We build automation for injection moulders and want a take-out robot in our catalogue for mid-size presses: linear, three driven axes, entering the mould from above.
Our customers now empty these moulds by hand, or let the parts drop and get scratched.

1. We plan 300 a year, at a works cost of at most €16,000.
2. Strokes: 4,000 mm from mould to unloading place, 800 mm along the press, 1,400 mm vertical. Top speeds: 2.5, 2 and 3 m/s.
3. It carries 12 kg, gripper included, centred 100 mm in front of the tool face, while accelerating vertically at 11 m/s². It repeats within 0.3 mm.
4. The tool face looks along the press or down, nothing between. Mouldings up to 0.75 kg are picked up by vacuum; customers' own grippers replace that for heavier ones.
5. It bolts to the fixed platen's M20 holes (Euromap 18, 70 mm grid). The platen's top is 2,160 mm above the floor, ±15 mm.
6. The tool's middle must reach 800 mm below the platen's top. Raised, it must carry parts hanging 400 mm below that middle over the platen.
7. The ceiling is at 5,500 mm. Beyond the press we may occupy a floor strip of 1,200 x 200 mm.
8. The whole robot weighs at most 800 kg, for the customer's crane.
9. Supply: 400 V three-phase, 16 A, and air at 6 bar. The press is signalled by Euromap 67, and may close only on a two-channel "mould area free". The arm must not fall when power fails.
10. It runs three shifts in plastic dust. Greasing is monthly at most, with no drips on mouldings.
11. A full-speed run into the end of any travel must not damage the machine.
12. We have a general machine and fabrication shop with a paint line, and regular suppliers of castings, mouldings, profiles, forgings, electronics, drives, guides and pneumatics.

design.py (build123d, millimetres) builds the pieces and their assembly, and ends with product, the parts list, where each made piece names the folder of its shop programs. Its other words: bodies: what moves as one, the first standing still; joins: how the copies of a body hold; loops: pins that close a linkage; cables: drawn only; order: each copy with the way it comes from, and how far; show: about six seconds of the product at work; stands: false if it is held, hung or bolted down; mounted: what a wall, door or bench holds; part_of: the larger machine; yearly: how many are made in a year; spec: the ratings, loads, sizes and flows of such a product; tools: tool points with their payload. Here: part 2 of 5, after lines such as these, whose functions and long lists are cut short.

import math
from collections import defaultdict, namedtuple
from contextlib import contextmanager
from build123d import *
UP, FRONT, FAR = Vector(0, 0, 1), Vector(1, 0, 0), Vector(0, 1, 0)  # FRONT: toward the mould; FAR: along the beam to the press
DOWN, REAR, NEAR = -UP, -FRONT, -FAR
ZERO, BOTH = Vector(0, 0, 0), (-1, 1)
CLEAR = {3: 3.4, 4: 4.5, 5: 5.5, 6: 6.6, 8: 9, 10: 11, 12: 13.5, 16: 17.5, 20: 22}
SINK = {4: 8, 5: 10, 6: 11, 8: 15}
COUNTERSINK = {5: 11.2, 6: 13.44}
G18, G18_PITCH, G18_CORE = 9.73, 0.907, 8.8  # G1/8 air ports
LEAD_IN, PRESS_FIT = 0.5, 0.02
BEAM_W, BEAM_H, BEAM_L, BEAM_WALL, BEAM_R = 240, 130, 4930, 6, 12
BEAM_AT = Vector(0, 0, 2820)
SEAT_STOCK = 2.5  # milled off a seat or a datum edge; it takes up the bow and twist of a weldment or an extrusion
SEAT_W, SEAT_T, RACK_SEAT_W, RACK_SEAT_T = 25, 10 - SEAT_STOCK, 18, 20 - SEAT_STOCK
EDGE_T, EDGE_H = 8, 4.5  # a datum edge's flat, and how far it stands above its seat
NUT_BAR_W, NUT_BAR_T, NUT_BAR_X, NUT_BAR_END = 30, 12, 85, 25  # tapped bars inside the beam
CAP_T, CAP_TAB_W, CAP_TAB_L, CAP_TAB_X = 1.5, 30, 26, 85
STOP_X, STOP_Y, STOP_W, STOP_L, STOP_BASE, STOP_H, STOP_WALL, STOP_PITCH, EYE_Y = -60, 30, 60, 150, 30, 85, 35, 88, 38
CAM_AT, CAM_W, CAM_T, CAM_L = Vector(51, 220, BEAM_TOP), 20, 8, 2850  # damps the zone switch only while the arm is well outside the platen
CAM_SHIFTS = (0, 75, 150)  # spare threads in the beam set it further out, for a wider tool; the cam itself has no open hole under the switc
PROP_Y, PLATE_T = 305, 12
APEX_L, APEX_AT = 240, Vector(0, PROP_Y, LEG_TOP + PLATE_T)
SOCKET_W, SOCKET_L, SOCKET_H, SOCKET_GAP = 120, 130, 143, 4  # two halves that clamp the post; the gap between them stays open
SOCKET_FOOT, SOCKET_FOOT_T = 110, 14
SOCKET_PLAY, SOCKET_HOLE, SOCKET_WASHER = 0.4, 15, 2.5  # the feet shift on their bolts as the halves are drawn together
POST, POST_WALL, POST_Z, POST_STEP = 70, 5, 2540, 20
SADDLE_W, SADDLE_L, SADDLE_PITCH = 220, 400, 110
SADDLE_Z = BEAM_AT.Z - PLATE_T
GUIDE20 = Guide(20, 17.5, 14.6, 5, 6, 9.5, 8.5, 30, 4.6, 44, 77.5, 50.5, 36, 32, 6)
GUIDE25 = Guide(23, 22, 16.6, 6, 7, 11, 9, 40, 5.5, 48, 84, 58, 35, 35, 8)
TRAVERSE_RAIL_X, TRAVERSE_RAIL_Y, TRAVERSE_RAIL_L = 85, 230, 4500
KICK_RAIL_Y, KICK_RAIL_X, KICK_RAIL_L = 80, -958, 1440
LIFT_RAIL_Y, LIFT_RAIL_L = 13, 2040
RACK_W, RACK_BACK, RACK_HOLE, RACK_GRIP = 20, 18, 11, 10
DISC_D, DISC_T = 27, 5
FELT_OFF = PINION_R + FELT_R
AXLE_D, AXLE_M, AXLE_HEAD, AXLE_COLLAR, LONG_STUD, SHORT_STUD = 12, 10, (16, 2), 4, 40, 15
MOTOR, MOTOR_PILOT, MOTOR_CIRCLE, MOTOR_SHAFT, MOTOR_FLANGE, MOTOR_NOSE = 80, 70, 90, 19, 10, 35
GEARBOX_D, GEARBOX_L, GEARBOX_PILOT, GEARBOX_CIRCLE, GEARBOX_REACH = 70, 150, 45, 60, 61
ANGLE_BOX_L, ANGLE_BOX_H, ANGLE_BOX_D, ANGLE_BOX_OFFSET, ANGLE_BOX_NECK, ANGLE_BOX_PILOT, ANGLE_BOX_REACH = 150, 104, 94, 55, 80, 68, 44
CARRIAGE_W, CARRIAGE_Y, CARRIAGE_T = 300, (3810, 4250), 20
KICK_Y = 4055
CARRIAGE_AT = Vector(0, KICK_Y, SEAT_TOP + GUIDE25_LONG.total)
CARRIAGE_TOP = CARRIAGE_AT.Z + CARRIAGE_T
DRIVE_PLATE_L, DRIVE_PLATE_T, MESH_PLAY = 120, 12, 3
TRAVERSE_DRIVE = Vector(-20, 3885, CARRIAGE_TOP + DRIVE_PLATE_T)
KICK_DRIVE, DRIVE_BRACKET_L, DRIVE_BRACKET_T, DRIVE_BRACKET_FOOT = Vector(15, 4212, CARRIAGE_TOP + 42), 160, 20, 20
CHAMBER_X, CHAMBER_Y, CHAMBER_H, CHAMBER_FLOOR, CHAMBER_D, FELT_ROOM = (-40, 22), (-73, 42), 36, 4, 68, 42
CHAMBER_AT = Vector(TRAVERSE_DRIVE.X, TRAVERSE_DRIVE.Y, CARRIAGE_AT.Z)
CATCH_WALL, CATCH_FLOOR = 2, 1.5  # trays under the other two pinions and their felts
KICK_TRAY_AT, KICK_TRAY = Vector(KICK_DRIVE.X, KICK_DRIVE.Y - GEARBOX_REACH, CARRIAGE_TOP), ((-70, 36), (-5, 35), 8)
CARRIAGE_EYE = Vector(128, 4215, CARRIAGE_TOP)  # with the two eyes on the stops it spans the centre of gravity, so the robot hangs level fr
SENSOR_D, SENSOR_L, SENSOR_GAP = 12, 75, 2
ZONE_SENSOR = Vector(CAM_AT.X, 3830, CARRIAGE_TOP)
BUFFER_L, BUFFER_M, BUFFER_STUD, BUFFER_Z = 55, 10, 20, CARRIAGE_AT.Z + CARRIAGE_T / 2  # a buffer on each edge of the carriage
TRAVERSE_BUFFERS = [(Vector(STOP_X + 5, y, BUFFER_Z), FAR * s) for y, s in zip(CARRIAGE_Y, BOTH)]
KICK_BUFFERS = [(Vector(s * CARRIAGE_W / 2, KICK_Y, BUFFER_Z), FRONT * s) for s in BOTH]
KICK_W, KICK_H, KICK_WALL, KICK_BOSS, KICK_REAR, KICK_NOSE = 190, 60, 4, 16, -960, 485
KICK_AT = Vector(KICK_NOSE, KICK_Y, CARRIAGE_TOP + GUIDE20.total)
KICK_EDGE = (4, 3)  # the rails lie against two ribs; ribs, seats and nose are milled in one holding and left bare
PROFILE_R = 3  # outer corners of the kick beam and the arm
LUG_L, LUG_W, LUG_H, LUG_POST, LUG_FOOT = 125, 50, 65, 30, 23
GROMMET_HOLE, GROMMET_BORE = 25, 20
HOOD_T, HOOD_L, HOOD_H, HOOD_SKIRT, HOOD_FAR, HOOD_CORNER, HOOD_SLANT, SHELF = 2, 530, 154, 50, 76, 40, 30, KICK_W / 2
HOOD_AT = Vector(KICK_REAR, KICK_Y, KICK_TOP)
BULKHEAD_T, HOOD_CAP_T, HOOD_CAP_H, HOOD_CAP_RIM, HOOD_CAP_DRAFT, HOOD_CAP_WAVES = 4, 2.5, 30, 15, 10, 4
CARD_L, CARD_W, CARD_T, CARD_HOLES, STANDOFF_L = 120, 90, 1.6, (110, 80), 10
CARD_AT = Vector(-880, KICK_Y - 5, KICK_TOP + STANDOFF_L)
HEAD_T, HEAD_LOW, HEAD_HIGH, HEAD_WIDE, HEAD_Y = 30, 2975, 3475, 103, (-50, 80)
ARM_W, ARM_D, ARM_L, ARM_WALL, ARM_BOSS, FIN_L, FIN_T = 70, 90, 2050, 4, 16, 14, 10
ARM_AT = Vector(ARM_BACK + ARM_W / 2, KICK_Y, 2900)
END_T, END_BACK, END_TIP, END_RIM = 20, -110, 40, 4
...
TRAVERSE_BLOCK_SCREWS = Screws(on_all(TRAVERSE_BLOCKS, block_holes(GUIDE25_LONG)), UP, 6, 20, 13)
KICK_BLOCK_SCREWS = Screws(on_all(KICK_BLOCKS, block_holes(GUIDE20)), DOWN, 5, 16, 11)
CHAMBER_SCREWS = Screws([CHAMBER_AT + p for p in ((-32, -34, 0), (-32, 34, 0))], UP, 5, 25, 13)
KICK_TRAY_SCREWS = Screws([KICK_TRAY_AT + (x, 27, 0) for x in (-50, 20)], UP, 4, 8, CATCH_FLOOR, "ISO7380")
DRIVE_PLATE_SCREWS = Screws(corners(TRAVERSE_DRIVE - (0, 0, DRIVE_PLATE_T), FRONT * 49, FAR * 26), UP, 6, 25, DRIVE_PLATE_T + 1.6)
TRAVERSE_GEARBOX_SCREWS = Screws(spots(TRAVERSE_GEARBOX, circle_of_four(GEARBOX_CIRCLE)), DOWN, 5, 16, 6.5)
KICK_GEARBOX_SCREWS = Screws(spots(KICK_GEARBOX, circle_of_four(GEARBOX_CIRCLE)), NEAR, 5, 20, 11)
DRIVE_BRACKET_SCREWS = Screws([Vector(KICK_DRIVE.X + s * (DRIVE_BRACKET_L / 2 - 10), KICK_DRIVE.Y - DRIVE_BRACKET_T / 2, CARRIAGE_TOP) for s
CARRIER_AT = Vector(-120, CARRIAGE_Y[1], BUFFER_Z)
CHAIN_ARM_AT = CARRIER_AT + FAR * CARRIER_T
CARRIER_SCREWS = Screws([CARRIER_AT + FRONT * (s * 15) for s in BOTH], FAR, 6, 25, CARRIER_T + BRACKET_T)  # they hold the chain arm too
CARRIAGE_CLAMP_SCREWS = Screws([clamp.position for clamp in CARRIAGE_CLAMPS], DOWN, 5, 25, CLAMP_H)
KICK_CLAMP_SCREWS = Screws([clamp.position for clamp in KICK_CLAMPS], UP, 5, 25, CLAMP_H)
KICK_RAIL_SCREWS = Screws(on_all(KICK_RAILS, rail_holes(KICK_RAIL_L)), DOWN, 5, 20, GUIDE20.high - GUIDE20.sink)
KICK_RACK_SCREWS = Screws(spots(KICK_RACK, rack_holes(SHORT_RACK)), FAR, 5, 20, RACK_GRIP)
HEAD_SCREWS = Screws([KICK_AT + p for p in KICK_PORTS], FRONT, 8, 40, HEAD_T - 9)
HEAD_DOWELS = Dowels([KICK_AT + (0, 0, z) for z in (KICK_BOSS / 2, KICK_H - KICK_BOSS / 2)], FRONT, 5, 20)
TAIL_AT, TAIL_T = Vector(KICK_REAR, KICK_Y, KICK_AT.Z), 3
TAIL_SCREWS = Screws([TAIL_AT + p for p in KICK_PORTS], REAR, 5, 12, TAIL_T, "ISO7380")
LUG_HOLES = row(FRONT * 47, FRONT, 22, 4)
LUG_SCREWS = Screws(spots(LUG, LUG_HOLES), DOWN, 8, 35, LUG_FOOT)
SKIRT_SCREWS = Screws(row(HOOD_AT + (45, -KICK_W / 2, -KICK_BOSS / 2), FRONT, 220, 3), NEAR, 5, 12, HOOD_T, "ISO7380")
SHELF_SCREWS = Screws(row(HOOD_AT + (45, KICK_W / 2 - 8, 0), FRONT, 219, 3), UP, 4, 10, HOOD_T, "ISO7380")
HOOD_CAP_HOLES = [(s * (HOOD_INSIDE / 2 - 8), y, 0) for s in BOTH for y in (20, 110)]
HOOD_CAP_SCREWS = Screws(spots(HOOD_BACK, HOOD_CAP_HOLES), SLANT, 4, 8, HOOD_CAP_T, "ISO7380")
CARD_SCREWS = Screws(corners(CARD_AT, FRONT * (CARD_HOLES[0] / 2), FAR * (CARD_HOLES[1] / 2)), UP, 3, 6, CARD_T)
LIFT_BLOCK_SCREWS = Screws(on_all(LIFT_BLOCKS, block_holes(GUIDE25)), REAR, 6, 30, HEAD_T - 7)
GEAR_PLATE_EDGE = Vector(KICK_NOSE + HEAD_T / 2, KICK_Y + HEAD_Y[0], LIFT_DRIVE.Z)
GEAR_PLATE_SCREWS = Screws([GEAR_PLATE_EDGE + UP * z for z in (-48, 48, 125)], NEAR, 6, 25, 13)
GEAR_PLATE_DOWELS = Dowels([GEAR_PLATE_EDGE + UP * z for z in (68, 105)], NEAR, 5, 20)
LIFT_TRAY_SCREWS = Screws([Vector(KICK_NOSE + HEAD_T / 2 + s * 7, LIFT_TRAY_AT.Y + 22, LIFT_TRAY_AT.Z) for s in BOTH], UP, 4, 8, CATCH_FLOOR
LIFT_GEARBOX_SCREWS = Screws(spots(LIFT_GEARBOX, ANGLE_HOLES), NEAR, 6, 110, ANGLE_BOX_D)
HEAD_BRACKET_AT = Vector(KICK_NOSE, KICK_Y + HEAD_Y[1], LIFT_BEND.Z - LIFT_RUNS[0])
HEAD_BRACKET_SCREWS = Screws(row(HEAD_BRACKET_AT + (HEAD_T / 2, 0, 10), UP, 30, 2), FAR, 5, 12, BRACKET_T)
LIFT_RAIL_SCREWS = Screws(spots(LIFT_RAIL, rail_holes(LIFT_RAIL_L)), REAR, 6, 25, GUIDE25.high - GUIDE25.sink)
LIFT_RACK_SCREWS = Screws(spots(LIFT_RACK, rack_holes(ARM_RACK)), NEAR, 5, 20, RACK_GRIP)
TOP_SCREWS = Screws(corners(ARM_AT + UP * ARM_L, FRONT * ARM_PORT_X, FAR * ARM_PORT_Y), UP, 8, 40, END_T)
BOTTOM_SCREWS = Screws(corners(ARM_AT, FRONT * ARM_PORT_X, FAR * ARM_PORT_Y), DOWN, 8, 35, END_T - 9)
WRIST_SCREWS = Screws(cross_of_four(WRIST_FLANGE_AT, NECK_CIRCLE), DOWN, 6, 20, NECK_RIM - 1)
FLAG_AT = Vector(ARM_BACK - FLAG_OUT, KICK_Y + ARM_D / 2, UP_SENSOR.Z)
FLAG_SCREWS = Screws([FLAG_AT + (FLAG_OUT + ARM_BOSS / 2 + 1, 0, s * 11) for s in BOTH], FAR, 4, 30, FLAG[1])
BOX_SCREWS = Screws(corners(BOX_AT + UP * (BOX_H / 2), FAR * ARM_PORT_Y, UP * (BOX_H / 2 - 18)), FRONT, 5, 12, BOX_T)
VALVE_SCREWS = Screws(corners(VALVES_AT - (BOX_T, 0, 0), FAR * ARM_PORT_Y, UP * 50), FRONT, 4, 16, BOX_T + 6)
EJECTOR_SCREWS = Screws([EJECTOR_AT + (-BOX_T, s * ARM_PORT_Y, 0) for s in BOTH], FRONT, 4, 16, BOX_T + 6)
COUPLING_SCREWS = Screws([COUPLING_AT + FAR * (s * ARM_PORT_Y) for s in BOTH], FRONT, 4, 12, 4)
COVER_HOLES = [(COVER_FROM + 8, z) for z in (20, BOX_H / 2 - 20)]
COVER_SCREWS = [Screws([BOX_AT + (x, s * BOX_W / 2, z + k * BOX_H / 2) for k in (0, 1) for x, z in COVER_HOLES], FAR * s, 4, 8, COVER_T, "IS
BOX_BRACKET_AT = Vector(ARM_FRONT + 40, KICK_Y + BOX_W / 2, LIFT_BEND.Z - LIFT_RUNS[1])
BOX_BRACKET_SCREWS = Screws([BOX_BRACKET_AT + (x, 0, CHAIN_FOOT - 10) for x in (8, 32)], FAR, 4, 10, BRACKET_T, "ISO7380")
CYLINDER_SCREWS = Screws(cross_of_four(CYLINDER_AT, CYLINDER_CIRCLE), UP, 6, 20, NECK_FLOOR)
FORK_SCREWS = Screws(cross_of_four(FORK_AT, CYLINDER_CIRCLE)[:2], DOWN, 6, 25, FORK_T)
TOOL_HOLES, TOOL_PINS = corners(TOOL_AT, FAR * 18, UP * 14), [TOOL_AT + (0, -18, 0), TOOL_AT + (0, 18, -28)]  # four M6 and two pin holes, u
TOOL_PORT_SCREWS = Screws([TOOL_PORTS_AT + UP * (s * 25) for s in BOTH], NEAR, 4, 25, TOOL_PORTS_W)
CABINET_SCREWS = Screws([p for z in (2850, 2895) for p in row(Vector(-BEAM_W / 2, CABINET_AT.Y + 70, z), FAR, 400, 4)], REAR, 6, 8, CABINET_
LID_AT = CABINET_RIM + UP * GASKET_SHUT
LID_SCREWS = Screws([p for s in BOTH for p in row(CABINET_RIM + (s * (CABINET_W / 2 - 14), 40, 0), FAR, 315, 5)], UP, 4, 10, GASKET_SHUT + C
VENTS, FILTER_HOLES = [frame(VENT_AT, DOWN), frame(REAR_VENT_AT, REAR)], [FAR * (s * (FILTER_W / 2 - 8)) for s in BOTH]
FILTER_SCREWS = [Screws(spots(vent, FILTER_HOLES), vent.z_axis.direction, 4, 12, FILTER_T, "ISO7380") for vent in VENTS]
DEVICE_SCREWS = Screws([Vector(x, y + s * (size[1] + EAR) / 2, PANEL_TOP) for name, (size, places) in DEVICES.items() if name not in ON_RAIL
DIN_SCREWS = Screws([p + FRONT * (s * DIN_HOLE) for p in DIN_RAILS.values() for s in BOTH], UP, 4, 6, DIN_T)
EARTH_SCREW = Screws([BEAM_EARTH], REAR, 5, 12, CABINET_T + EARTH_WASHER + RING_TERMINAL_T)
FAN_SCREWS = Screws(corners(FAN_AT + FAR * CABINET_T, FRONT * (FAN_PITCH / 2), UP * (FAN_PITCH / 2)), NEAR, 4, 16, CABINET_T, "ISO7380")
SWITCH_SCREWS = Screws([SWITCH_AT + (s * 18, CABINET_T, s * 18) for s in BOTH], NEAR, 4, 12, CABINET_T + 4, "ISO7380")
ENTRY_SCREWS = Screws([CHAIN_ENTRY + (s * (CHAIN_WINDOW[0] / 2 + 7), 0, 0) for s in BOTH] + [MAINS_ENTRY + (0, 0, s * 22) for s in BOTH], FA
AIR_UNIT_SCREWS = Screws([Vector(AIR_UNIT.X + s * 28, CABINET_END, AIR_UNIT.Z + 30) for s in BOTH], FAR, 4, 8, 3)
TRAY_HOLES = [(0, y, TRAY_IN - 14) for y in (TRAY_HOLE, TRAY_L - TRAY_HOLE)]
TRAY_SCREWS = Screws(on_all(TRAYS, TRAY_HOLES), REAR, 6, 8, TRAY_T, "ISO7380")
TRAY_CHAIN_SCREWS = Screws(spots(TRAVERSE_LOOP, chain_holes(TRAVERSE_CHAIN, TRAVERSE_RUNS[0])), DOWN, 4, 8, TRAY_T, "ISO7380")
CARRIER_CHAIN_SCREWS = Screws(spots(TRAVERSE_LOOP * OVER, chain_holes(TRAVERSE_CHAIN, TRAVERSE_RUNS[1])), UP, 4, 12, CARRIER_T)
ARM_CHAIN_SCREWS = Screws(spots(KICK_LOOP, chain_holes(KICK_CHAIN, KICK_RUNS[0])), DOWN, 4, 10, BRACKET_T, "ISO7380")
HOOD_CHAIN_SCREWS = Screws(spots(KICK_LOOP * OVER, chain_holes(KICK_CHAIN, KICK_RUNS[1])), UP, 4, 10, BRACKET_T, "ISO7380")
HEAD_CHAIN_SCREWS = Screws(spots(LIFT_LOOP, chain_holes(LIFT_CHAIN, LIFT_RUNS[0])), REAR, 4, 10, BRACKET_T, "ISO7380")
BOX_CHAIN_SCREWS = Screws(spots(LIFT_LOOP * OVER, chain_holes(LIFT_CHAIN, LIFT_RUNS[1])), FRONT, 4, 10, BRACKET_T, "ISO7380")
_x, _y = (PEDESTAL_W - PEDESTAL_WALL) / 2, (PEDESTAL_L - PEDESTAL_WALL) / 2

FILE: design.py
def socket_half(side):
    """A block with a foot, and a seat for half of the post."""
    parting = side * SOCKET_GAP / 2
    block((parting, side * SOCKET_W / 2), about(SOCKET_L / 2), (0, SOCKET_H))
    block((parting, parting + side * SOCKET_FOOT), about(SOCKET_L / 2), (0, SOCKET_FOOT_T))
    block(about(POST / 2), about((POST + SOCKET_PLAY) / 2), (0, SOCKET_H), Mode.SUBTRACT)
    bore([p - APEX_AT for p in APEX_BOLTS.points], UP, SOCKET_HOLE, SOCKET_FOOT_T)


def make_socket_front_half():
    with BuildPart() as half:
        socket_half(1)
        through(SOCKET_SCREWS, APEX_AT, (SOCKET_W - SOCKET_GAP) / 2, SOCKET_GAP)
        through(POST_SCREW, APEX_AT, (SOCKET_W - POST) / 2, POST)
    return half.part


def make_socket_rear_half():
    with BuildPart() as half:
        socket_half(-1)
        tapped(SOCKET_SCREWS, APEX_AT)
        tapped(POST_SCREW, APEX_AT, (SOCKET_W - POST) / 2)
    return half.part


def make_post():
    with BuildPart() as post:
        extrude(tube(Plane.XY, POST, POST, POST_WALL), SADDLE_Z - POST_Z)
        bore(row(POST_SCREW.points[0] - (0, PROP_Y, POST_Z), UP, POST_STEP, 2), FRONT, CLEAR[POST_SCREW.m], POST)  # two heights
    return post.part


SADDLE_AT = Vector(0, PROP_Y, SADDLE_Z)


def make_saddle():
    with BuildPart() as plate:
        extrude(rounded(Plane.XY, SADDLE_W, SADDLE_L, 5), PLATE_T)
        through(SADDLE_SCREWS, SADDLE_AT, PLATE_T, BEAM_WALL)
    return plate.part


# ---------------------------------------------------------------- main beam
def make_beam():
    with BuildPart() as beam:
        extrude(tube(Plane((0, 0, BEAM_H / 2), REAR, FAR), BEAM_W, BEAM_H, BEAM_WALL), BEAM_L)
        for screws in (BEAM_BOLTS, SADDLE_SCREWS, STOP_SCREWS):
            through(screws, BEAM_AT, BEAM_WALL)
        for screws in (CAP_SCREWS, CABINET_SCREWS, TRAY_SCREWS, EARTH_SCREW):
            tapped(screws, BEAM_AT, BEAM_WALL)
        for shift in CAM_SHIFTS:
            tapped(CAM_SCREWS, BEAM_AT + FAR * shift, BEAM_WALL)
        tapped(TRAVERSE_RAIL_SCREWS, BEAM_AT + UP * SEAT_T, BEAM_WALL)
    return beam.part


def flat_bar(w, t, length):
    """A bar along y that lies on z = 0."""
    block(about(w / 2), (0, length), (0, t))


def make_rail_seat():
    with BuildPart() as seat:
        block((-SEAT_STOCK - SEAT_W, -SEAT_STOCK), about(TRAVERSE_RAIL_L / 2), (0, SEAT_T))
        bore([(-GUIDE25.wide / 2, p.X - TRAVERSE_RAIL_L / 2, 0) for p in rail_holes(TRAVERSE_RAIL_L)], UP, GUIDE25.screw, SEAT_T)
    return seat.part


def make_rack_seat():
    with BuildPart() as seat:
        block((-SEAT_STOCK - RACK_SEAT_W, -SEAT_STOCK), about(RACK_SEAT_L / 2), (0, RACK_SEAT_T))
        tapped(TRAVERSE_RACK_SCREWS, RACK_SEAT_AT)
    return seat.part


def datum_edge(seat, length):
    """A flat on edge beside a seat; the rail or rack is pushed against its milled shoulder."""
    with BuildPart() as edge:
        block((-SEAT_STOCK, EDGE_T - SEAT_STOCK), about(length / 2), (0, seat + EDGE_H))
        block((-SEAT_STOCK, 0), about(length / 2), (seat, seat + EDGE_H), Mode.SUBTRACT)
    return edge.part


def make_rail_edge():
    return datum_edge(SEAT_T, TRAVERSE_RAIL_L)


def make_rack_edge():
    return datum_edge(RACK_SEAT_T, RACK_SEAT_L)


def nut_bar(screws):
    ys = sorted({p.Y - screws.points[0].Y + NUT_BAR_END for p in screws.points})
    with BuildPart() as bar:
        flat_bar(NUT_BAR_W, NUT_BAR_T, ys[-1] + NUT_BAR_END)
        bore([(0, y, 0) for y in ys], UP, screws.m, NUT_BAR_T)
    return bar.part


def make_riser_nut_bar():
    return nut_bar(BEAM_BOLTS)


def make_saddle_nut_bar():
    return nut_bar(SADDLE_SCREWS)


def make_stop_nut_plate():
    """Inside the beam, under a stop and its lifting eye"""
    with BuildPart() as plate:
        extrude(rounded(Plane.XY, STOP_W, STOP_PITCH + 24, 5), -PLATE_T)
        tapped(STOP_SCREWS._replace(points=STOP_HOLES), NUT_PLATE_AT, PLATE_T)
    return plate.part


def make_zone_cam():
    with BuildPart() as cam:
        flat_bar(CAM_W, CAM_T, CAM_L)
        with Locations(*[p - CAM_AT + UP * CAM_T for p in CAM_SCREWS.points]):
            CounterSinkHole(CLEAR[5] / 2, COUNTERSINK[5] / 2, CAM_T, 90)
    return cam.part


END_CAP = Fold(Plane.YZ, [(-1.5 * CAP_T, -BEAM_H), (-1.5 * CAP_T, CAP_T / 2), (CAP_TAB_L, CAP_T / 2)], CAP_T, CAP_T)


def make_beam_cap():
    with BuildPart() as cap:
        extrude(folded(END_CAP), BEAM_W / 2, both=True)
        with BuildSketch(Plane.XZ):
            with Locations((0, -(BEAM_H + CAP_T + 1) / 2)):
                RectangleRounded(BEAM_W, BEAM_H - CAP_T - 1, BEAM_R)
            with GridLocations(2 * CAP_TAB_X, 1, 2, 1):
                Rectangle(CAP_TAB_W, 2 * BEAM_R)
        extrude(amount=2 * CAP_TAB_L, both=True, mode=Mode.INTERSECT)
        bore(CAP_HOLES, UP, CLEAR[6], CAP_T)
    return cap.part


def make_traverse_stop():
    """Meets the carriage's buffer, and carries a lifting eye."""
    with BuildPart() as stop:
        extrude(rounded(Plane.XY, STOP_W, STOP_L, 5, (0, STOP_L / 2)), STOP_H)
        block(about(STOP_W), (0, STOP_L - STOP_WALL), (STOP_BASE, STOP_H), Mode.SUBTRACT)
        through(STOP_SCREWS._replace(points=STOP_HOLES), ZERO, STOP_BASE, BEAM_WALL)
        bore([(0, EYE_Y, 0)], UP, 16, STOP_BASE)  # M16
    return stop.part


# ---------------------------------------------------------------- cabinet and chain tray
_x, _z = (CABINET_W - CABINET_T) / 2, CABINET_H - CABINET_T / 2
ALONG_Y = Plane(ZERO, FRONT, NEAR)
CABINET = Fold(ALONG_Y, [(CABINET_LIP - CABINET_W / 2, _z), (-_x, _z), (-_x, CABINET_T / 2), (_x, CABINET_T / 2), (_x, _z), (CABINET_W / 2 - CABINET_LIP, _z)], CABINET_T, CABINET_T)
_x, _z = (PANEL_W - PANEL_T) / 2, PANEL_H - PANEL_T / 2
PANEL = Fold(ALONG_Y, [(-_x, 0), (-_x, _z), (_x, _z), (_x, 0)], PANEL_T, PANEL_T)
TRAY = Fold(ALONG_Y, [(-TRAY_T / 2, TRAY_IN), (-TRAY_T / 2, TRAY_T / 2), (TRAY_T / 2 - TRAY_W, TRAY_T / 2), (TRAY_T / 2 - TRAY_W, TRAY_OUT)], TRAY_T, TRAY_T)


def vent_slots(plane):
    with BuildSketch(plane) as slots:
        with GridLocations(1, 10, 1, 5):
            SlotOverall(VENT_L, 6)
    return slots.sketch


def make_cabinet():
    with BuildPart() as cabinet:
        extrude(folded(CABINET), CABINET_L, dir=FAR)
        for screws in (CABINET_SCREWS, EARTH_SCREW):
            through(screws, CABINET_AT, CABINET_T)
        bore([CABINET_STUD - CABINET_AT], FRONT, 5, CABINET_T)  # the earth stud is pressed in
        for screws in (LID_SCREWS, *FILTER_SCREWS):
            clinched(screws, CABINET_AT, CABINET_T)
        for vent in VENTS:
            extrude(vent_slots(Plane(Pos(-CABINET_AT) * vent)), -CABINET_T, mode=Mode.SUBTRACT)
    return cabinet.part


def cabinet_wall():
    with BuildSketch(ALONG_Y) as wall:
        with Locations((0, CABINET_H / 2)):
            RectangleRounded(CABINET_W - 2 * CABINET_T, CABINET_H - 2 * CABINET_T, CABINET_T + 0.5)
            Rectangle(CABINET_W - 2 * CABINET_LIP - 0.6, CABINET_H / 2, align=(Align.CENTER, Align.MIN))  # rises between the lips to the gasket
    return wall.sketch


def make_cabinet_near_end():
    with BuildPart() as end:
        extrude(cabinet_wall(), CABINET_T, dir=FAR)
        for screws in (FAN_SCREWS, SWITCH_SCREWS):
            through(screws, CABINET_AT, CABINET_T)
        bore([SWITCH_AT - CABINET_AT], FAR, 12, CABINET_T)
        with BuildSketch(Plane(FAN_AT - CABINET_AT, FRONT, NEAR)):  # the fan's grille
            for r in (19, 27, 35, 43):
                Circle(63 - r + 2)
                Circle(63 - r - 3, mode=Mode.SUBTRACT)
            for angle in (45, -45):
                Rectangle(FAN + 8, 4, rotation=angle, mode=Mode.SUBTRACT)
        extrude(amount=-CABINET_T, mode=Mode.SUBTRACT)
    return end.part


FAR_END_AT = CABINET_AT + FAR * CABINET_L


def make_cabinet_far_end():
    with BuildPart() as end:
        extrude(cabinet_wall(), CABINET_T, dir=NEAR)
        for at, window in ((CHAIN_ENTRY, CHAIN_WINDOW), (MAINS_ENTRY, MAINS_WINDOW)):
            extrude(rounded(Plane(at - FAR_END_AT, FRONT, NEAR), *window, 4), CABINET_T, mode=Mode.SUBTRACT)
        for screws in (ENTRY_SCREWS, AIR_UNIT_SCREWS):
            clinched(screws, FAR_END_AT, CABINET_T)
    return end.part


def make_cabinet_lid():
    with BuildPart() as lid:
        extrude(rounded(Plane.XY, CABINET_W - 4, CABINET_L + 2 * LID_OVER, 4, (0, CABINET_L / 2)), CABINET_T)
        through(LID_SCREWS, LID_AT, CABINET_T, GASKET_SHUT)
        bore([LID_STUD - LID_AT], DOWN, 5, CABINET_T)  # the earth stud is pressed in
    return lid.part


def make_mounting_panel():
    with BuildPart() as panel:
        extrude(folded(PANEL), PANEL_L, dir=FAR)
        for screws in (DEVICE_SCREWS, DIN_SCREWS):
            clinched(screws, PANEL_AT, PANEL_T)
    return panel.part


def make_chain_tray():
    with BuildPart() as tray:
        extrude(folded(TRAY), TRAY_L, dir=FAR)
        bore(TRAY_HOLES, REAR, CLEAR[TRAY_SCREWS.m], TRAY_T)
        through(TRAY_CHAIN_SCREWS, TRAY_AT, TRAY_T)
    return tray.part


# ---------------------------------------------------------------- carriage
def make_carriage():
    near, far = (y - KICK_Y for y in CARRIAGE_Y)
    with BuildPart() as carriage:
        extrude(rounded(Plane.XY, CARRIAGE_W, far - near, 8, (0, (near + far) / 2)), CARRIAGE_T)
        with BuildSketch():
            RectangleRounded(110, 200, 15)  # the window saves weight
            with Locations(CHAMBER_AT - CARRIAGE_AT):
                SlotOverall(CHAMBER_D + 4 + MESH_PLAY, CHAMBER_D + 4)  # the pinion passes here
        extrude(amount=CARRIAGE_T, mode=Mode.SUBTRACT)
        for screws in (TRAVERSE_BLOCK_SCREWS, KICK_BLOCK_SCREWS, CHAMBER_SCREWS):
            through(screws, CARRIAGE_AT, CARRIAGE_T)
        for screws in (DRIVE_PLATE_SCREWS, DRIVE_BRACKET_SCREWS):
            tapped(screws, CARRIAGE_AT, CARRIAGE_T)
        for screws in (CARRIER_SCREWS, CARRIAGE_CLAMP_SCREWS, KICK_TRAY_SCREWS):
            tapped(screws, CARRIAGE_AT)
        for at, way in TRAVERSE_BUFFERS + KICK_BUFFERS:
            tapped(Screws([at], way, BUFFER_M, BUFFER_STUD, 0), CARRIAGE_AT)
        bore([CHAMBER_AT + NEAR * FELT_OFF - CARRIAGE_AT], UP, AXLE_M, CARRIAGE_T)
        bore([CARRIAGE_EYE - CARRIAGE_AT], DOWN, 16, CARRIAGE_T)  # M16
        bore([ZONE_SENSOR - CARRIAGE_AT], DOWN, SENSOR_D, CARRIAGE_T)  # M12 x 1
    return carriage.part


def make_drive_plate():
    """Carries the traverse gearbox; its slots set the mesh."""
    with BuildPart() as plate:
        extrude(rounded(Plane.XY, DRIVE_PLATE_L, MOTOR, 6), -DRIVE_PLATE_T)
        bore([ZERO], DOWN, GEARBOX_PILOT, DRIVE_PLATE_T, LEAD_IN)
        through(TRAVERSE_GEARBOX_SCREWS, TRAVERSE_DRIVE, DRIVE_PLATE_T)
        with BuildSketch():
            with Locations(*[(p.X - TRAVERSE_DRIVE.X, p.Y - TRAVERSE_DRIVE.Y) for p in DRIVE_PLATE_SCREWS.points]):
                SlotCenterToCenter(MESH_PLAY, CLEAR[6])
        extrude(amount=-DRIVE_PLATE_T, mode=Mode.SUBTRACT)
    return plate.part


def make_drive_bracket():
    """Carries the kick gearbox and its felt pinion."""
    low, top, rear = CARRIAGE_TOP - KICK_DRIVE.Z, GEARBOX_D / 2 + 3, FELT_OFF + AXLE_M
    with BuildPart() as bracket:
        with BuildSketch(ALONG_Y) as outline:
            with Locations((0, low)):
                Rectangle(DRIVE_BRACKET_L, DRIVE_BRACKET_FOOT, align=(Align.CENTER, Align.MIN))
            with Locations((-rear, low)):
                Rectangle(rear + top, top - low, align=(Align.MIN, Align.MIN))
            fillet(outline.vertices().group_by(Axis.Y)[-1], 18)
            fillet([v for v in outline.vertices().group_by(Axis.Y)[1] if abs(v.X) < rear + 1], 5)
        extrude(amount=DRIVE_BRACKET_T)
        bore([ZERO], NEAR, GEARBOX_PILOT, DRIVE_BRACKET_T, LEAD_IN)
        bore([REAR * FELT_OFF], NEAR, AXLE_M, DRIVE_BRACKET_T)
        through(KICK_GEARBOX_SCREWS, KICK_DRIVE, DRIVE_BRACKET_T)
        through(DRIVE_BRACKET_SCREWS, KICK_DRIVE, DRIVE_BRACKET_FOOT)
    return bracket.part


def make_lubricant_chamber():
    with BuildPart() as chamber:
        extrude(rounded(Plane.XY, CHAMBER_X[1] - CHAMBER_X[0], CHAMBER_Y[1] - CHAMBER_Y[0], 5, (sum(CHAMBER_X) / 2, sum(CHAMBER_Y) / 2)), -CHAMBER_H)
        bore([ZERO], DOWN, CHAMBER_D, CHAMBER_H - CHAMBER_FLOOR)
        bore([NEAR * FELT_OFF], DOWN, FELT_ROOM, CHAMBER_H - CHAMBER_FLOOR)
        tapped(CHAMBER_SCREWS, CHAMBER_AT)
    return chamber.part


def catch_tray(screws, origin, xs, ys, high):
    """Open at the top, under a pinion and its felt."""
    with BuildPart() as tray:
        block(xs, ys, (0, high))
        block((xs[0] + CATCH_WALL, xs[1] - CATCH_WALL), (ys[0] + CATCH_WALL, ys[1] - CATCH_WALL), (CATCH_FLOOR, high), Mode.SUBTRACT)
        through(screws, origin, CATCH_FLOOR)
    return tray.part


def make_kick_tray():
    return catch_tray(KICK_TRAY_SCREWS, KICK_TRAY_AT, *KICK_TRAY)


def make_lift_tray():
    return catch_tray(LIFT_TRAY_SCREWS, LIFT_TRAY_AT, *LIFT_TRAY)


def half_width(chain):
    return chain.inner / 2 + chain.plate


CARRIER_HALF, CARRIER_EDGE = 28, 9  # round the two screws
CARRIER_LINK = TRAVERSE_BEND - CARRIER_AT + (0, -TRAVERSE_RUNS[1], TRAVERSE_CHAIN.radius + TRAVERSE_CHAIN.high / 2)
CARRIER = Fold(Plane.YZ, [(CARRIER_T / 2, -CARRIER_EDGE), (CARRIER_T / 2, CARRIER_LINK.Z + CARRIER_T / 2), (CARRIER_LINK.Y + CHAIN_FOOT, CARRIER_LINK.Z + CARRIER_T / 2)], CARRIER_T, CARRIER_T)


def make_chain_carrier():
    """Takes the traverse chain along."""
    (x, y, _), half = CARRIER_LINK, half_width(TRAVERSE_CHAIN)
    outline = [(-CARRIER_HALF, -10), (CARRIER_HALF, -10), (CARRIER_HALF, 40), (x + half, y + CHAIN_FOOT), (x - half, y + CHAIN_FOOT), (x - half, y), (-CARRIER_HALF, 40)]
    with BuildPart() as carrier:
        extrude(folded(CARRIER), 200, both=True)
        extrude(shape(Plane.XY, outline, 6), 200, both=True, mode=Mode.INTERSECT)
        for screws in (CARRIER_SCREWS, CARRIER_CHAIN_SCREWS):
            through(screws, CARRIER_AT, CARRIER_T)
    return carrier.part


CHAIN_ARM_EDGE, _z = KICK_BEND.Y - half_width(KICK_CHAIN) - CHAIN_ARM_AT.Y, -CHAIN_ARM_DROP - BRACKET_T / 2
CHAIN_ARM = Fold(Plane.YZ, [(BRACKET_T / 2, CARRIER_EDGE), (BRACKET_T / 2, _z), (CHAIN_ARM_EDGE, _z)], BRACKET_T, BRACKET_T)


def make_chain_arm():
    """An angle on which the kick chain's lower run lies; it narrows toward the carriage, where cables pass."""
    link = KICK_BEND.X + KICK_RUNS[0] - CHAIN_ARM_AT.X
    with BuildPart() as arm:
        extrude(Pos(CARRIER_HALF, 0, 0) * folded(CHAIN_ARM), CHAIN_ARM_L + CARRIER_HALF, dir=REAR)
        extrude(shape(Plane.XY, [(link, CHAIN_ARM_EDGE), (CARRIER_HALF, CHAIN_ARM_EDGE), (CARRIER_HALF, -28), (link + 110, -28)]), 100, both=True, mode=Mode.SUBTRACT)
        block((8, CARRIER_HALF), about(100), (-CARRIER_EDGE, -100), Mode.SUBTRACT)  # clears the traverse block
        through(CARRIER_SCREWS, CHAIN_ARM_AT, BRACKET_T, CARRIER_T)
        through(ARM_CHAIN_SCREWS, CHAIN_ARM_AT, BRACKET_T)
    return arm.part


# ---------------------------------------------------------------- kick beam
def kick_section(stock=0):
    """An extrusion with two voids; the rails and rack screw into its thick corners. stock: left on the ribs and on the seats of rails and rack."""
    side, web, top = KICK_W / 2 - KICK_WALL, KICK_WALL / 2, KICK_H - KICK_WALL
    rail, corner, middle, high = KICK_RAIL_Y - GUIDE20.wide / 2, KICK_W / 2 - KICK_BOSS - 1, KICK_BOSS / 2, KICK_H - KICK_BOSS
    void = [(web, KICK_BOSS), (middle, KICK_BOSS), (middle, KICK_WALL), (rail, KICK_WALL), (rail, KICK_BOSS), (side, KICK_BOSS), (side, high), (corner, high), (corner, top), (middle, top), (middle, high), (web, high)]
    with BuildSketch() as section:
        RectangleRounded(KICK_W, KICK_H, PROFILE_R, align=(Align.CENTER, Align.MIN))
        for s in BOTH:
            add(shape(Plane.XY, [(s * y, z) for y, z in void], 2), mode=Mode.SUBTRACT)
            with Locations((s * (rail + (stock - KICK_EDGE[0]) / 2), 0)):
                Rectangle(KICK_EDGE[0] + stock, KICK_EDGE[1] + stock, align=(Align.CENTER, Align.MAX))
            with Locations((s * KICK_RAIL_Y, -stock)):
                Rectangle(GUIDE20.wide, KICK_WALL, align=(Align.CENTER, Align.MIN))
        with Locations((KICK_W / 2 + stock, KICK_H - RACK_W)):
            Rectangle(KICK_WALL, RACK_W - PROFILE_R, align=(Align.MAX, Align.MIN))
    return section.sketch

def make_kick_beam():
    with BuildPart() as beam:
        extrude(Plane.YZ * kick_section(), KICK_NOSE - KICK_REAR, dir=REAR)
        tapped(KICK_RAIL_SCREWS, KICK_AT, KICK_BOSS)
        tapped(KICK_RACK_SCREWS, KICK_AT, KICK_BOSS + 1)
        for screws in (HEAD_SCREWS, TAIL_SCREWS, SHELF_SCREWS, SKIRT_SCREWS, LUG_SCREWS, KICK_CLAMP_SCREWS):
            tapped(screws, KICK_AT)
        tapped(CARD_SCREWS, KICK_AT + UP * STANDOFF_L, KICK_WALL)
        reamed(HEAD_DOWELS, KICK_AT)
        for way in KICK_WAYS:
            bore([way.position - KICK_AT], -way.z_axis.direction, GROMMET_HOLE, KICK_WALL)
    return beam.part


def make_kick_tail_plate():
    with BuildPart() as plate:
        extrude(rounded(Plane.YZ, KICK_W, KICK_H, PROFILE_R, (0, KICK_H / 2)), -TAIL_T)
        through(TAIL_SCREWS, TAIL_AT, TAIL_T)
    return plate.part


def make_kick_stop():
    with BuildPart() as lug:
        with BuildSketch(Plane.XZ) as outline:
            Rectangle(LUG_L, LUG_FOOT, align=(Align.MIN, Align.MAX))
            Rectangle(LUG_POST, LUG_H, align=(Align.MIN, Align.MAX))
            fillet(outline.vertices().group_by(Axis.Y)[1].sort_by(Axis.X)[0], 10)
        extrude(amount=LUG_W / 2, both=True)
        bore(LUG_HOLES, DOWN, CLEAR[LUG_SCREWS.m], LUG_FOOT)
    return lug.part


_near, _far, _top = -(KICK_W + HOOD_T) / 2, HOOD_FAR - HOOD_T / 2, HOOD_H - HOOD_T / 2
HOOD = Fold(Plane.YZ, [(_near, -HOOD_SKIRT), (_near, _top - HOOD_CORNER), (_near + HOOD_CORNER, _top), (_far - HOOD_CORNER, _top), (_far, _top - HOOD_CORNER), (_far, HOOD_T / 2), (SHELF, HOOD_T / 2)], HOOD_T, HOOD_T)


def make_hood():
    """Covers the I/O card."""
    low, high = 2 * HOOD_T, HOOD_H - HOOD_CORNER - 2 * HOOD_T
    back = (high - low) * math.tan(math.radians(HOOD_SLANT))
    with BuildPart() as hood:
        extrude(folded(HOOD), HOOD_L, dir=FRONT)
        extrude(shape(Plane.XZ, [(0, low), (back, high), (back, HOOD_H), (0, HOOD_H)]), KICK_W, both=True, mode=Mode.SUBTRACT)
        for screws in (SKIRT_SCREWS, SHELF_SCREWS):
            through(screws, HOOD_AT, HOOD_T)
    return hood.part


HOOD_BRACKET_AT = Vector(KICK_BEND.X + KICK_RUNS[1], KICK_Y + HOOD_FAR, KICK_BEND.Z + KICK_CHAIN.radius + KICK_CHAIN.high / 2)
HOOD_BRACKET = Fold(Plane.YZ, [(BRACKET_T / 2, -70), (BRACKET_T / 2, BRACKET_T / 2), (KICK_BEND.Y + half_width(KICK_CHAIN) - HOOD_BRACKET_AT.Y, BRACKET_T / 2)], BRACKET_T, BRACKET_T)


def make_hood_chain_bracket():
    """Takes the kick chain along"""
    with BuildPart() as bracket:
        extrude(folded(HOOD_BRACKET), CHAIN_FOOT, dir=REAR)
        through(HOOD_CHAIN_SCREWS, HOOD_BRACKET_AT, BRACKET_T)
    return bracket.part


def hood_outline(high, corner, inset=0, radius=3):
    half, low, top = HOOD_INSIDE / 2 - inset, inset, high - inset
    across, down = HOOD_CORNER - inset * 0.6, corner - inset * 0.6
    return shape(Plane.XY, [(-half, low), (half, low), (half, top - down), (half - across, top), (across - half, top), (-half, top - down)], radius)


HOOD_BACK_CORNER = HOOD_CORNER / math.cos(math.radians(HOOD_SLANT))


def make_hood_front():
    with BuildPart() as wall:
        extrude(hood_outline(HOOD_FRONT_H, HOOD_CORNER), -BULKHEAD_T)
        bore([HOOD_GROMMET], DOWN, GROMMET_HOLE, BULKHEAD_T)
    return wall.part


def make_hood_frame():
    """The I/O card comes out through its window."""
    with BuildPart() as wall:
        extrude(hood_outline(HOOD_BACK_H, HOOD_BACK_CORNER), -BULKHEAD_T)
        extrude(hood_outline(HOOD_BACK_H, HOOD_BACK_CORNER, HOOD_CAP_RIM + 4, 10), -BULKHEAD_T, mode=Mode.SUBTRACT)
        bore(HOOD_CAP_HOLES, DOWN, HOOD_CAP_SCREWS.m, BULKHEAD_T)
    return wall.part


def hood_cap_dome(grow):
    """The waved dome of the red end: its inside, or grown by the wall."""
    high = HOOD_CAP_H + grow
    with BuildPart() as dome:
        extrude(offset(hood_outline(HOOD_BACK_H, HOOD_BACK_CORNER, HOOD_CAP_RIM + HOOD_CAP_T, 18), grow + 0.01), high, taper=HOOD_CAP_DRAFT)
        fillet(dome.faces().sort_by(Axis.Z)[-1].edges(), 9 + grow)
        boss(row(Vector(-HOOD_INSIDE / 2, 43, HOOD_CAP_H + 15), FAR, 27, HOOD_CAP_WAVES), FRONT, 36 - 2 * grow, HOOD_INSIDE, Mode.SUBTRACT)
    return dome.part


def make_hood_cap():
    with BuildPart() as cap:
        extrude(hood_outline(HOOD_BACK_H, HOOD_BACK_CORNER, 0.5), HOOD_CAP_T)
        add(hood_cap_dome(HOOD_CAP_T))
        add(hood_cap_dome(0), mode=Mode.SUBTRACT)
        bore(HOOD_CAP_HOLES, UP, CLEAR[4], HOOD_CAP_T)
    return cap.part


def make_io_card():
    with BuildPart() as card:
        Box(CARD_L, CARD_W, CARD_T, align=(Align.CENTER, Align.CENTER, Align.MIN))
        bore([p - CARD_AT for p in CARD_SCREWS.points], UP, 3.2, CARD_T)
    return card.part


# ---------------------------------------------------------------- vertical head
def make_head_plate():
    """Screwed to the kick beam's nose; carries the arm's blocks, drive and buffers."""
    low, high, shoulder, pinion = HEAD_LOW - KICK_AT.Z, HEAD_HIGH - KICK_AT.Z, KICK_H + 4, LIFT_DRIVE.Z - KICK_AT.Z
    near, far, notch = *HEAD_Y, HEAD_NOTCH
    outline = [(-22, low), (48, low), (HEAD_WIDE, -12), (HEAD_WIDE, shoulder), (far, shoulder + 30), (far, high), (-22, high), (near, high - 125), (near, pinion + notch), (-14, pinion + notch), (-14, pinion - notch), (near, pinion - notch), (near, shoulder - 7), (near - 14, shoulder - 7), (near - 21, shoulder), (-HEAD_WIDE, shoulder), (-HEAD_WIDE, -12)]
    with BuildPart() as head:
        extrude(shape(Plane.YZ, outline, 6.5), HEAD_T, dir=FRONT)
        for screws in (HEAD_SCREWS, LIFT_BLOCK_SCREWS):
            through(screws, KICK_AT, HEAD_T)
        for screws in (GEAR_PLATE_SCREWS, HEAD_BRACKET_SCREWS, LIFT_TRAY_SCREWS):
            tapped(screws, KICK_AT)
        for at, way in LIFT_BUFFERS:
            tapped(Screws([at], way, BUFFER_M, BUFFER_STUD, 0), KICK_AT)
        located(HEAD_DOWELS, KICK_AT, HEAD_T)
        reamed(GEAR_PLATE_DOWELS, KICK_AT)
        bore([UP_SENSOR - KICK_AT], FRONT, SENSOR_D, HEAD_T)  # M12 x 1
    return head.part


def make_gear_plate():
    half, rear, edge = ANGLE_BOX_H / 2 - 5, FELT_OFF + AXLE_M, GEAR_PLATE_EDGE.X - LIFT_DRIVE.X
    with BuildPart() as plate:
        extrude(shape(ALONG_Y, [(-rear, -57), (half, -57), (half, 52), (edge + 12, 137), (edge - 12, 137), (-rear, 52)], 6), GEAR_PLATE_T, dir=FAR)
        bore([ZERO], FAR, ANGLE_BOX_PILOT, GEAR_PLATE_T, LEAD_IN)
        bore([REAR * FELT_OFF], FAR, AXLE_M, GEAR_PLATE_T)
        through(GEAR_PLATE_SCREWS, LIFT_DRIVE, GEAR_PLATE_T)
        tapped(LIFT_GEARBOX_SCREWS, LIFT_DRIVE, GEAR_PLATE_T)
        located(GEAR_PLATE_DOWELS, LIFT_DRIVE, GEAR_PLATE_T)
    return plate.part


def chain_bracket(at, face):
    """An angle from a wall at y = 0 to the end link of the vertical chain, whose face lies at that x."""
    return Fold(Plane.XY, [(0, BRACKET_T / 2), (face - at.X, BRACKET_T / 2), (face - at.X, LIFT_BEND.Y - at.Y + half_width(LIFT_CHAIN))], BRACKET_T, BRACKET_T)


_reach = LIFT_CHAIN.radius + (LIFT_CHAIN.high + BRACKET_T) / 2
HEAD_BRACKET, BOX_BRACKET = chain_bracket(HEAD_BRACKET_AT, LIFT_BEND.X - _reach), chain_bracket(BOX_BRACKET_AT, LIFT_BEND.X + _reach)


def make_head_chain_bracket():
    with BuildPart() as bracket:
        extrude(folded(HEAD_BRACKET), CHAIN_FOOT, dir=UP)
        for screws in (HEAD_BRACKET_SCREWS, HEAD_CHAIN_SCREWS):
            through(screws, HEAD_BRACKET_AT, BRACKET_T)
    return bracket.part


def make_arm_chain_bracket():
    with BuildPart() as bracket:
        extrude(folded(BOX_BRACKET), CHAIN_FOOT, dir=UP)
        for screws in (BOX_BRACKET_SCREWS, BOX_CHAIN_SCREWS):
            through(screws, BOX_BRACKET_AT, BRACKET_T)
    return bracket.part


GUARD_AT = Vector(LIFT_BEND.X + LIFT_CHAIN.radius, LIFT_BEND.Y + half_width(LIFT_CHAIN), BOX_AT.Z)


def make_loop_guard():
    """Shields the cables where they loop from the chain into the valve box."""
    with BuildPart() as guard:
        extrude(rounded(ALONG_Y, GUARD_W, GUARD_H, GUARD_R), GUARD_T, dir=FAR)
    return guard.part


# ---------------------------------------------------------------- vertical arm
ARM_RAIL_WALL, ARM_GROOVE = 13, (4, 1)


def arm_section(stock=0):
    """An extrusion with a fin for the rack, a thick wall under the rail, and screw bosses in its corners. stock: left on the seats of rail and rack."""
    x, y, bx, by = ARM_W / 2 - ARM_WALL, ARM_D / 2 - ARM_WALL, ARM_W / 2 - ARM_BOSS, ARM_D / 2 - ARM_BOSS
    thick, start = ARM_RAIL_WALL - ARM_W / 2, LIFT_RAIL_Y - 11
    void = [(-bx, -y), (bx, -y), (bx, -by), (x, -by), (x, by), (bx, by), (bx, y), (-bx, y), (-bx, by), (thick, by - 5), (thick, start), (-x, start), (-x, -by), (-bx, -by)]
    with BuildSketch() as section:
        RectangleRounded(ARM_W, ARM_D, PROFILE_R)
        with Locations((-ARM_W / 2, RACK_W - ARM_D / 2 - stock)):
            Rectangle(FIN_L, FIN_T + stock, align=(Align.MAX, Align.MIN))
        with Locations((-ARM_W / 2 - stock, LIFT_RAIL_Y)):
            Rectangle(GUIDE25.wide, ARM_WALL, align=(Align.MIN, Align.CENTER))
        with Locations(*[(s * 17, t * ARM_D / 2) for s in BOTH for t in BOTH]):
            Rectangle(ARM_GROOVE[0], 2 * ARM_GROOVE[1], mode=Mode.SUBTRACT)
        with Locations(*[(ARM_W / 2, s * 24) for s in BOTH]):
            Rectangle(2 * ARM_GROOVE[1], ARM_GROOVE[0], mode=Mode.SUBTRACT)
        add(shape(Plane.XY, void, 2), mode=Mode.SUBTRACT)
    return section.sketch


def make_arm_profile():
    with BuildPart() as arm:
        extrude(arm_section(), ARM_L, dir=UP)
        tapped(LIFT_RAIL_SCREWS, ARM_AT, ARM_RAIL_WALL)
        tapped(LIFT_RACK_SCREWS, ARM_AT, FIN_T)
        for screws in (TOP_SCREWS, BOTTOM_SCREWS, FLAG_SCREWS, BOX_SCREWS, VALVE_SCREWS, EJECTOR_SCREWS, COUPLING_SCREWS):
            tapped(screws, ARM_AT)
        for way in ARM_WAYS:
            bore([way.position - ARM_AT], -way.z_axis.direction, GROMMET_HOLE, ARM_WALL)
    return arm.part


def end_plate(x, y, ear=()):
    """Outline of an arm end plate, with the tongue that meets its buffer."""
    back = -ARM_W / 2 - 20
    return shape(Plane.XY, [(back, -y), (x, -y), (x, y), *ear, (back, y), (END_BACK, LIFT_RAIL_Y + END_TIP / 2), (END_BACK, LIFT_RAIL_Y - END_TIP / 2)], 4)


def make_arm_top_plate():
    with BuildPart() as plate:
        extrude(end_plate(ARM_W / 2 + END_RIM, ARM_D / 2 + END_RIM), END_T, dir=UP)
        through(TOP_SCREWS, ARM_AT + UP * ARM_L, END_T)
    return plate.part


def make_arm_bottom_plate():
    guide = HOSE_GUIDE - ARM_AT
    with BuildPart() as plate:
        extrude(end_plate(NECK_D / 2, ARM_D / 2 + 8, [(guide.X - s * HOSE_EAR, guide.Y + HOSE_EAR) for s in BOTH]), END_T, dir=DOWN)
        through(BOTTOM_SCREWS, ARM_AT, END_T)
        tapped(WRIST_SCREWS, ARM_AT, END_T)
        bore([guide], DOWN, 11, END_T, LEAD_IN)  # guides the vacuum hose
        bore([LEAD_GUIDE - ARM_AT, ZERO], DOWN, AIR_WAY, END_T, LEAD_IN)
        bore(cross_of_four(ZERO, CYLINDER_CIRCLE), DOWN, SINK[CYLINDER_SCREWS.m], END_T)  # room for the heads of the cylinder's screws
    return plate.part


def make_arm_flag():
    """Tells the sensor that the arm is up."""
    with BuildPart() as flag:
        block((0, FLAG[0]), (0, FLAG[1]), about(FLAG[2] / 2))
        through(FLAG_SCREWS, FLAG_AT, FLAG[1])
    return flag.part


_y = (BOX_W - BOX_T) / 2
VALVE_BOX = Fold(Plane.XY, [(BOX_D, -_y), (BOX_T / 2, -_y), (BOX_T / 2, _y), (BOX_D, _y)], BOX_T, BOX_T)
_x, _y = COVER_TO - COVER_T / 2, (BOX_W + COVER_T) / 2
VALVE_COVER = Fold(Plane.XY, [(COVER_FROM, -_y), (_x, -_y), (_x, _y), (COVER_FROM, _y)], COVER_T, COVER_R)


def make_valve_box():
    with BuildPart() as box:
        extrude(folded(VALVE_BOX), BOX_H, dir=UP)
        for screws in (BOX_SCREWS, VALVE_SCREWS, EJECTOR_SCREWS):
            through(screws, BOX_AT, BOX_T)
        for screws in (*COVER_SCREWS, BOX_BRACKET_SCREWS):
            clinched(screws, BOX_AT, BOX_T)
        bore([way.position - BOX_AT for way in ARM_WAYS[:2]], FRONT, GROMMET_HOLE + 10, BOX_T)
    return box.part


def box_end():
    with BuildSketch() as outline:
        with Locations((BOX_T, 0)):
            Rectangle(COVER_TO - COVER_T - BOX_T - 0.5, BOX_W - 2 * BOX_T, align=(Align.MIN, Align.CENTER))
        fillet(outline.vertices().group_by(Axis.X)[-1], COVER_R - 1)
        fillet(outline.vertices().group_by(Axis.X)[0], BOX_T + 0.5)
    return outline.sketch


def make_valve_box_top():
    with BuildPart() as end:
        extrude(box_end(), BOX_END_T)
    return end.part


def make_valve_box_floor():
    with BuildPart() as end:
        extrude(box_end(), BOX_END_T)
        bore(BOX_WAYS, UP, GROMMET_HOLE, BOX_END_T)
    return end.part


def make_valve_cover():
    """One of the two red halves, bent hot over a form."""
    with BuildPart() as cover:
        extrude(folded(VALVE_COVER), BOX_H / 2 - 0.5, dir=UP)
        bore([(x, -BOX_W, z) for x, z in COVER_HOLES], FAR, CLEAR[4], 2 * BOX_W)
    return cover.part


# ---------------------------------------------------------------- wrist
def make_wrist_flange():
    """A cone that holds the cylinder's rear cap; the wrist comes off the arm with its four screws."""
    rim, end = NECK_D / 2, NECK_END / 2
    with BuildPart() as flange:
        revolve(turned([(0, 0), (rim, 0), (rim, -NECK_RIM), (end, -NECK_CONE), (end, -NECK_H), (0, -NECK_H)]), Axis.Z)
        bore([DOWN * NECK_H], UP, CYLINDER_D + PILOT_PLAY, NECK_H - NECK_FLOOR, LEAD_IN)
        bore([ZERO], DOWN, AIR_WAY, NECK_FLOOR)
        with BuildSketch(Plane.XY.offset(-WRIST_SCREWS.grip)):  # scallops for the screws' heads
            with PolarLocations((NECK_CIRCLE + NECK_SCALLOP) / 2, 4):
                SlotCenterToCenter(NECK_SCALLOP, NECK_SCALLOP)
        extrude(amount=-NECK_H, mode=Mode.SUBTRACT)
        for screws in (WRIST_SCREWS, CYLINDER_SCREWS):
            through(screws, WRIST_FLANGE_AT, screws.grip)
    return flange.part


def fork_side():
    """It tapers from the cylinder to the heel round the track's end, and on to the boss round the bearings."""
    r, pivot, eye = FORK_D / 2, PIVOT - FORK_AT, ROD_EYE - FORK_AT
    nape, throat = (-r, -FORK_T), (r, STOP_SCREW_AT.Z - FORK_AT.Z - FORK_T)
    with BuildSketch(Plane.XZ) as side:
        with BuildLine():
            Polyline(nape, (-r, 0), (r, 0), throat)
            ring = CenterArc((pivot.X, pivot.Z), FORK_R, 0, 360, mode=Mode.PRIVATE)
            heel = (-FORK_HEEL, eye.Z - FORK_HEEL)
            front = PointArcTangentLine(throat, ring, Side.LEFT)
            under = PointArcTangentLine(heel, ring, Side.RIGHT)
            RadiusArc(front @ 1, under @ 1, FORK_R)
            Line(heel, nape)
        make_face()
        fillet([side.vertices().sort_by_distance(corner)[0] for corner in (heel, throat)], FORK_HEEL)
    return side.sketch


def fork_plan():
    """Its back is round, like the cylinder."""
    with BuildSketch() as plan:
        Circle(FORK_D / 2)
        Rectangle(FORK_D, FORK_D, align=(Align.MIN, Align.CENTER))
    return plan.sketch


def fork_gap():
    return rounded(Plane.YZ, FORK_GAP, 240, MILLED_R, (0, -FORK_T - 120))


def fork_track():
    with BuildSketch(Plane.XZ) as track:
        with Locations((0, ROD_EYE.Z - FORK_AT.Z + PISTON_TRAVEL / 2)):
            SlotCenterToCenter(CYLINDER_STROKE + TRACK_OVER, ROLLER_D + ROLLER_PLAY, rotation=90)
    return track.sketch


def make_wrist_fork():
    pivot = PIVOT - FORK_AT
    with BuildPart() as fork:
        extrude(fork_side(), FORK_W / 2, both=True)
        extrude(fork_plan(), pivot.Z - 2 * FORK_R, mode=Mode.INTERSECT)
        extrude(fork_gap(), 100, both=True, mode=Mode.SUBTRACT)
        extrude(fork_track(), FORK_W, both=True, mode=Mode.SUBTRACT)
        for way in (FAR, NEAR):
            bore([pivot - way * (FORK_W / 2)], way, BEARING_D + BEARING_PLAY, FORK_W / 2, LEAD_IN)
        bore([ZERO], DOWN, CYLINDER_PILOT[0] + PILOT_PLAY, FORK_T + MILLED_R, LEAD_IN)
        through(FORK_SCREWS, FORK_AT, FORK_T)
    return fork.part


def make_tool_plate():
    """Plate, hub and crank in one. A drilled channel leads the vacuum to two cups, which hold a moulding of 0.75 kg upright; a heavier one gets a gripper of its own in their place"""
    face, cups = TOOL_BACK + TOOL_T, [p - PIVOT for p in CUPS]
    with BuildPart() as plate:
        with BuildSketch(Plane.XZ) as side:
            SlotCenterPoint((CRANK.X / 2, CRANK.Z / 2), (0, 0), 2 * HUB_R)
            Rectangle(face, 2 * HUB_R, align=(Align.MIN, Align.CENTER))
            with Locations((TOOL_BACK, -HUB_R)):
                Rectangle(TOOL_T, TOOL_H, align=(Align.MIN, Align.MIN))
            fillet([side.vertices().sort_by_distance(corner)[0] for corner in ((TOOL_BACK, HUB_R), (HUB_R / 4, -HUB_R))], MILLED_R)
        extrude(amount=TOOL_W / 2, both=True)
        for s in BOTH:
            for shoulder, wide in ((TOOL_BACK, HUB_W), (-HUB_R, CRANK_W)):
                block((-TOOL_H, shoulder), (s * wide / 2, s * TOOL_W), about(TOOL_H), Mode.SUBTRACT)
        bore([NEAR * (HUB_W / 2)], FAR, SHAFT_D + 0.03, HUB_W, LEAD_IN)  # slides over the shaft
        bore([CRANK + NEAR * (CRANK_W / 2)], FAR, BUSH_D, CRANK_W, LEAD_IN)  # H7
        bore([UP * HUB_R], DOWN, 5, HUB_R - SHAFT_D / 2 + 1)  # M5 set screw
        bore([p - PIVOT for p in (*TOOL_HOLES, *TOOL_PINS, STOP_SCREW_AT + FRONT * TOOL_T)], REAR, 6, TOOL_T)  # M6, and H7 for the pins
        tapped(TOOL_PORT_SCREWS, PIVOT)
        bore(cups, REAR, G18, 9)
        bore(cups, REAR, G18_CORE, (TOOL_T + CHANNEL_D) / 2 + 0.5)
        bore([VACUUM_INLET - PIVOT], NEAR, G18, 8)
        bore([VACUUM_INLET - PIVOT], NEAR, G18_CORE, TOOL_W / 2 + 5)
        bore([CHANNEL_MOUTH - PIVOT], DOWN, 8, 11)  # M8 x 1 for a taper plug
        bore([CHANNEL_MOUTH - PIVOT], DOWN, CHANNEL_D, CHANNEL_L)
    return plate.part


def make_link_strap():
    with BuildPart() as strap:
        with BuildSketch():
            with Locations((STRAP_L / 2, 0)):
                SlotCenterToCenter(STRAP_L, 2 * STRAP_R)
        extrude(amount=STRAP_T)
        bore([ZERO, FRONT * STRAP_L], UP, PIN_D - PIN_FIT, STRAP_T)
    return strap.part


SHAFT_SEAT, SHAFT_HEAD, SHAFT_FLAT = FORK_W + 2 * (BEARING_RIM + BEARING_FLOAT), (15.5, 2), (10, 0.8)
JOURNAL_D = SHAFT_D + 0.005  # k5
GROOVE_W, PIN_END = 1.3, 3.5  # the circlip's groove, and what stands out beyond the grip


def make_pivot_shaft():
    r, end, groove, (head, high) = JOURNAL_D / 2, SHAFT_SEAT + PIN_END, SHAFT_SEAT + CLIP_T + 0.1, SHAFT_HEAD
    outline = [(0, -high), (head / 2 - LEAD_IN, -high), (head / 2, LEAD_IN - high), (head / 2, 0), (r, 0), (r, groove - GROOVE_W), (CLIP_GROOVE / 2, groove - GROOVE_W), (CLIP_GROOVE / 2, groove), (r, groove), (r, end - LEAD_IN), (r - LEAD_IN, end), (0, end)]
    with BuildPart() as shaft:
        revolve(turned(outline), Axis.Z)
        block((SHAFT_D / 2 - SHAFT_FLAT[1], r), about(r), ((SHAFT_SEAT - SHAFT_FLAT[0]) / 2, (SHAFT_SEAT + SHAFT_FLAT[0]) / 2), Mode.SUBTRACT)
    return shaft.part


RING_L, RING_D, RING_BORE = (SHAFT_SEAT - HUB_W) / 2 - BEARING_W, 15.5, 12.2


def make_distance_ring():
    with BuildPart() as ring:
        boss([ZERO], UP, RING_D, RING_L)
        bore([ZERO], UP, RING_BORE, RING_L)
    return ring.part


def make_pinion_disc():
    """Holds a pinion on its shaft."""
    with BuildPart() as disc:
        boss([ZERO], DOWN, DISC_D, DISC_T)
        CounterSinkHole(CLEAR[6] / 2, COUNTERSINK[6] / 2, DISC_T, 90)
    return disc.part


# ---------------------------------------------------------------- bought: fasteners
def hexagon(flats, z, high, mode=Mode.ADD):
    with BuildSketch(Plane.XY.offset(z)) as six:
        RegularPolygon(flats / 2, 6, major_radius=False)
    extrude(six.sketch, high, mode=mode)
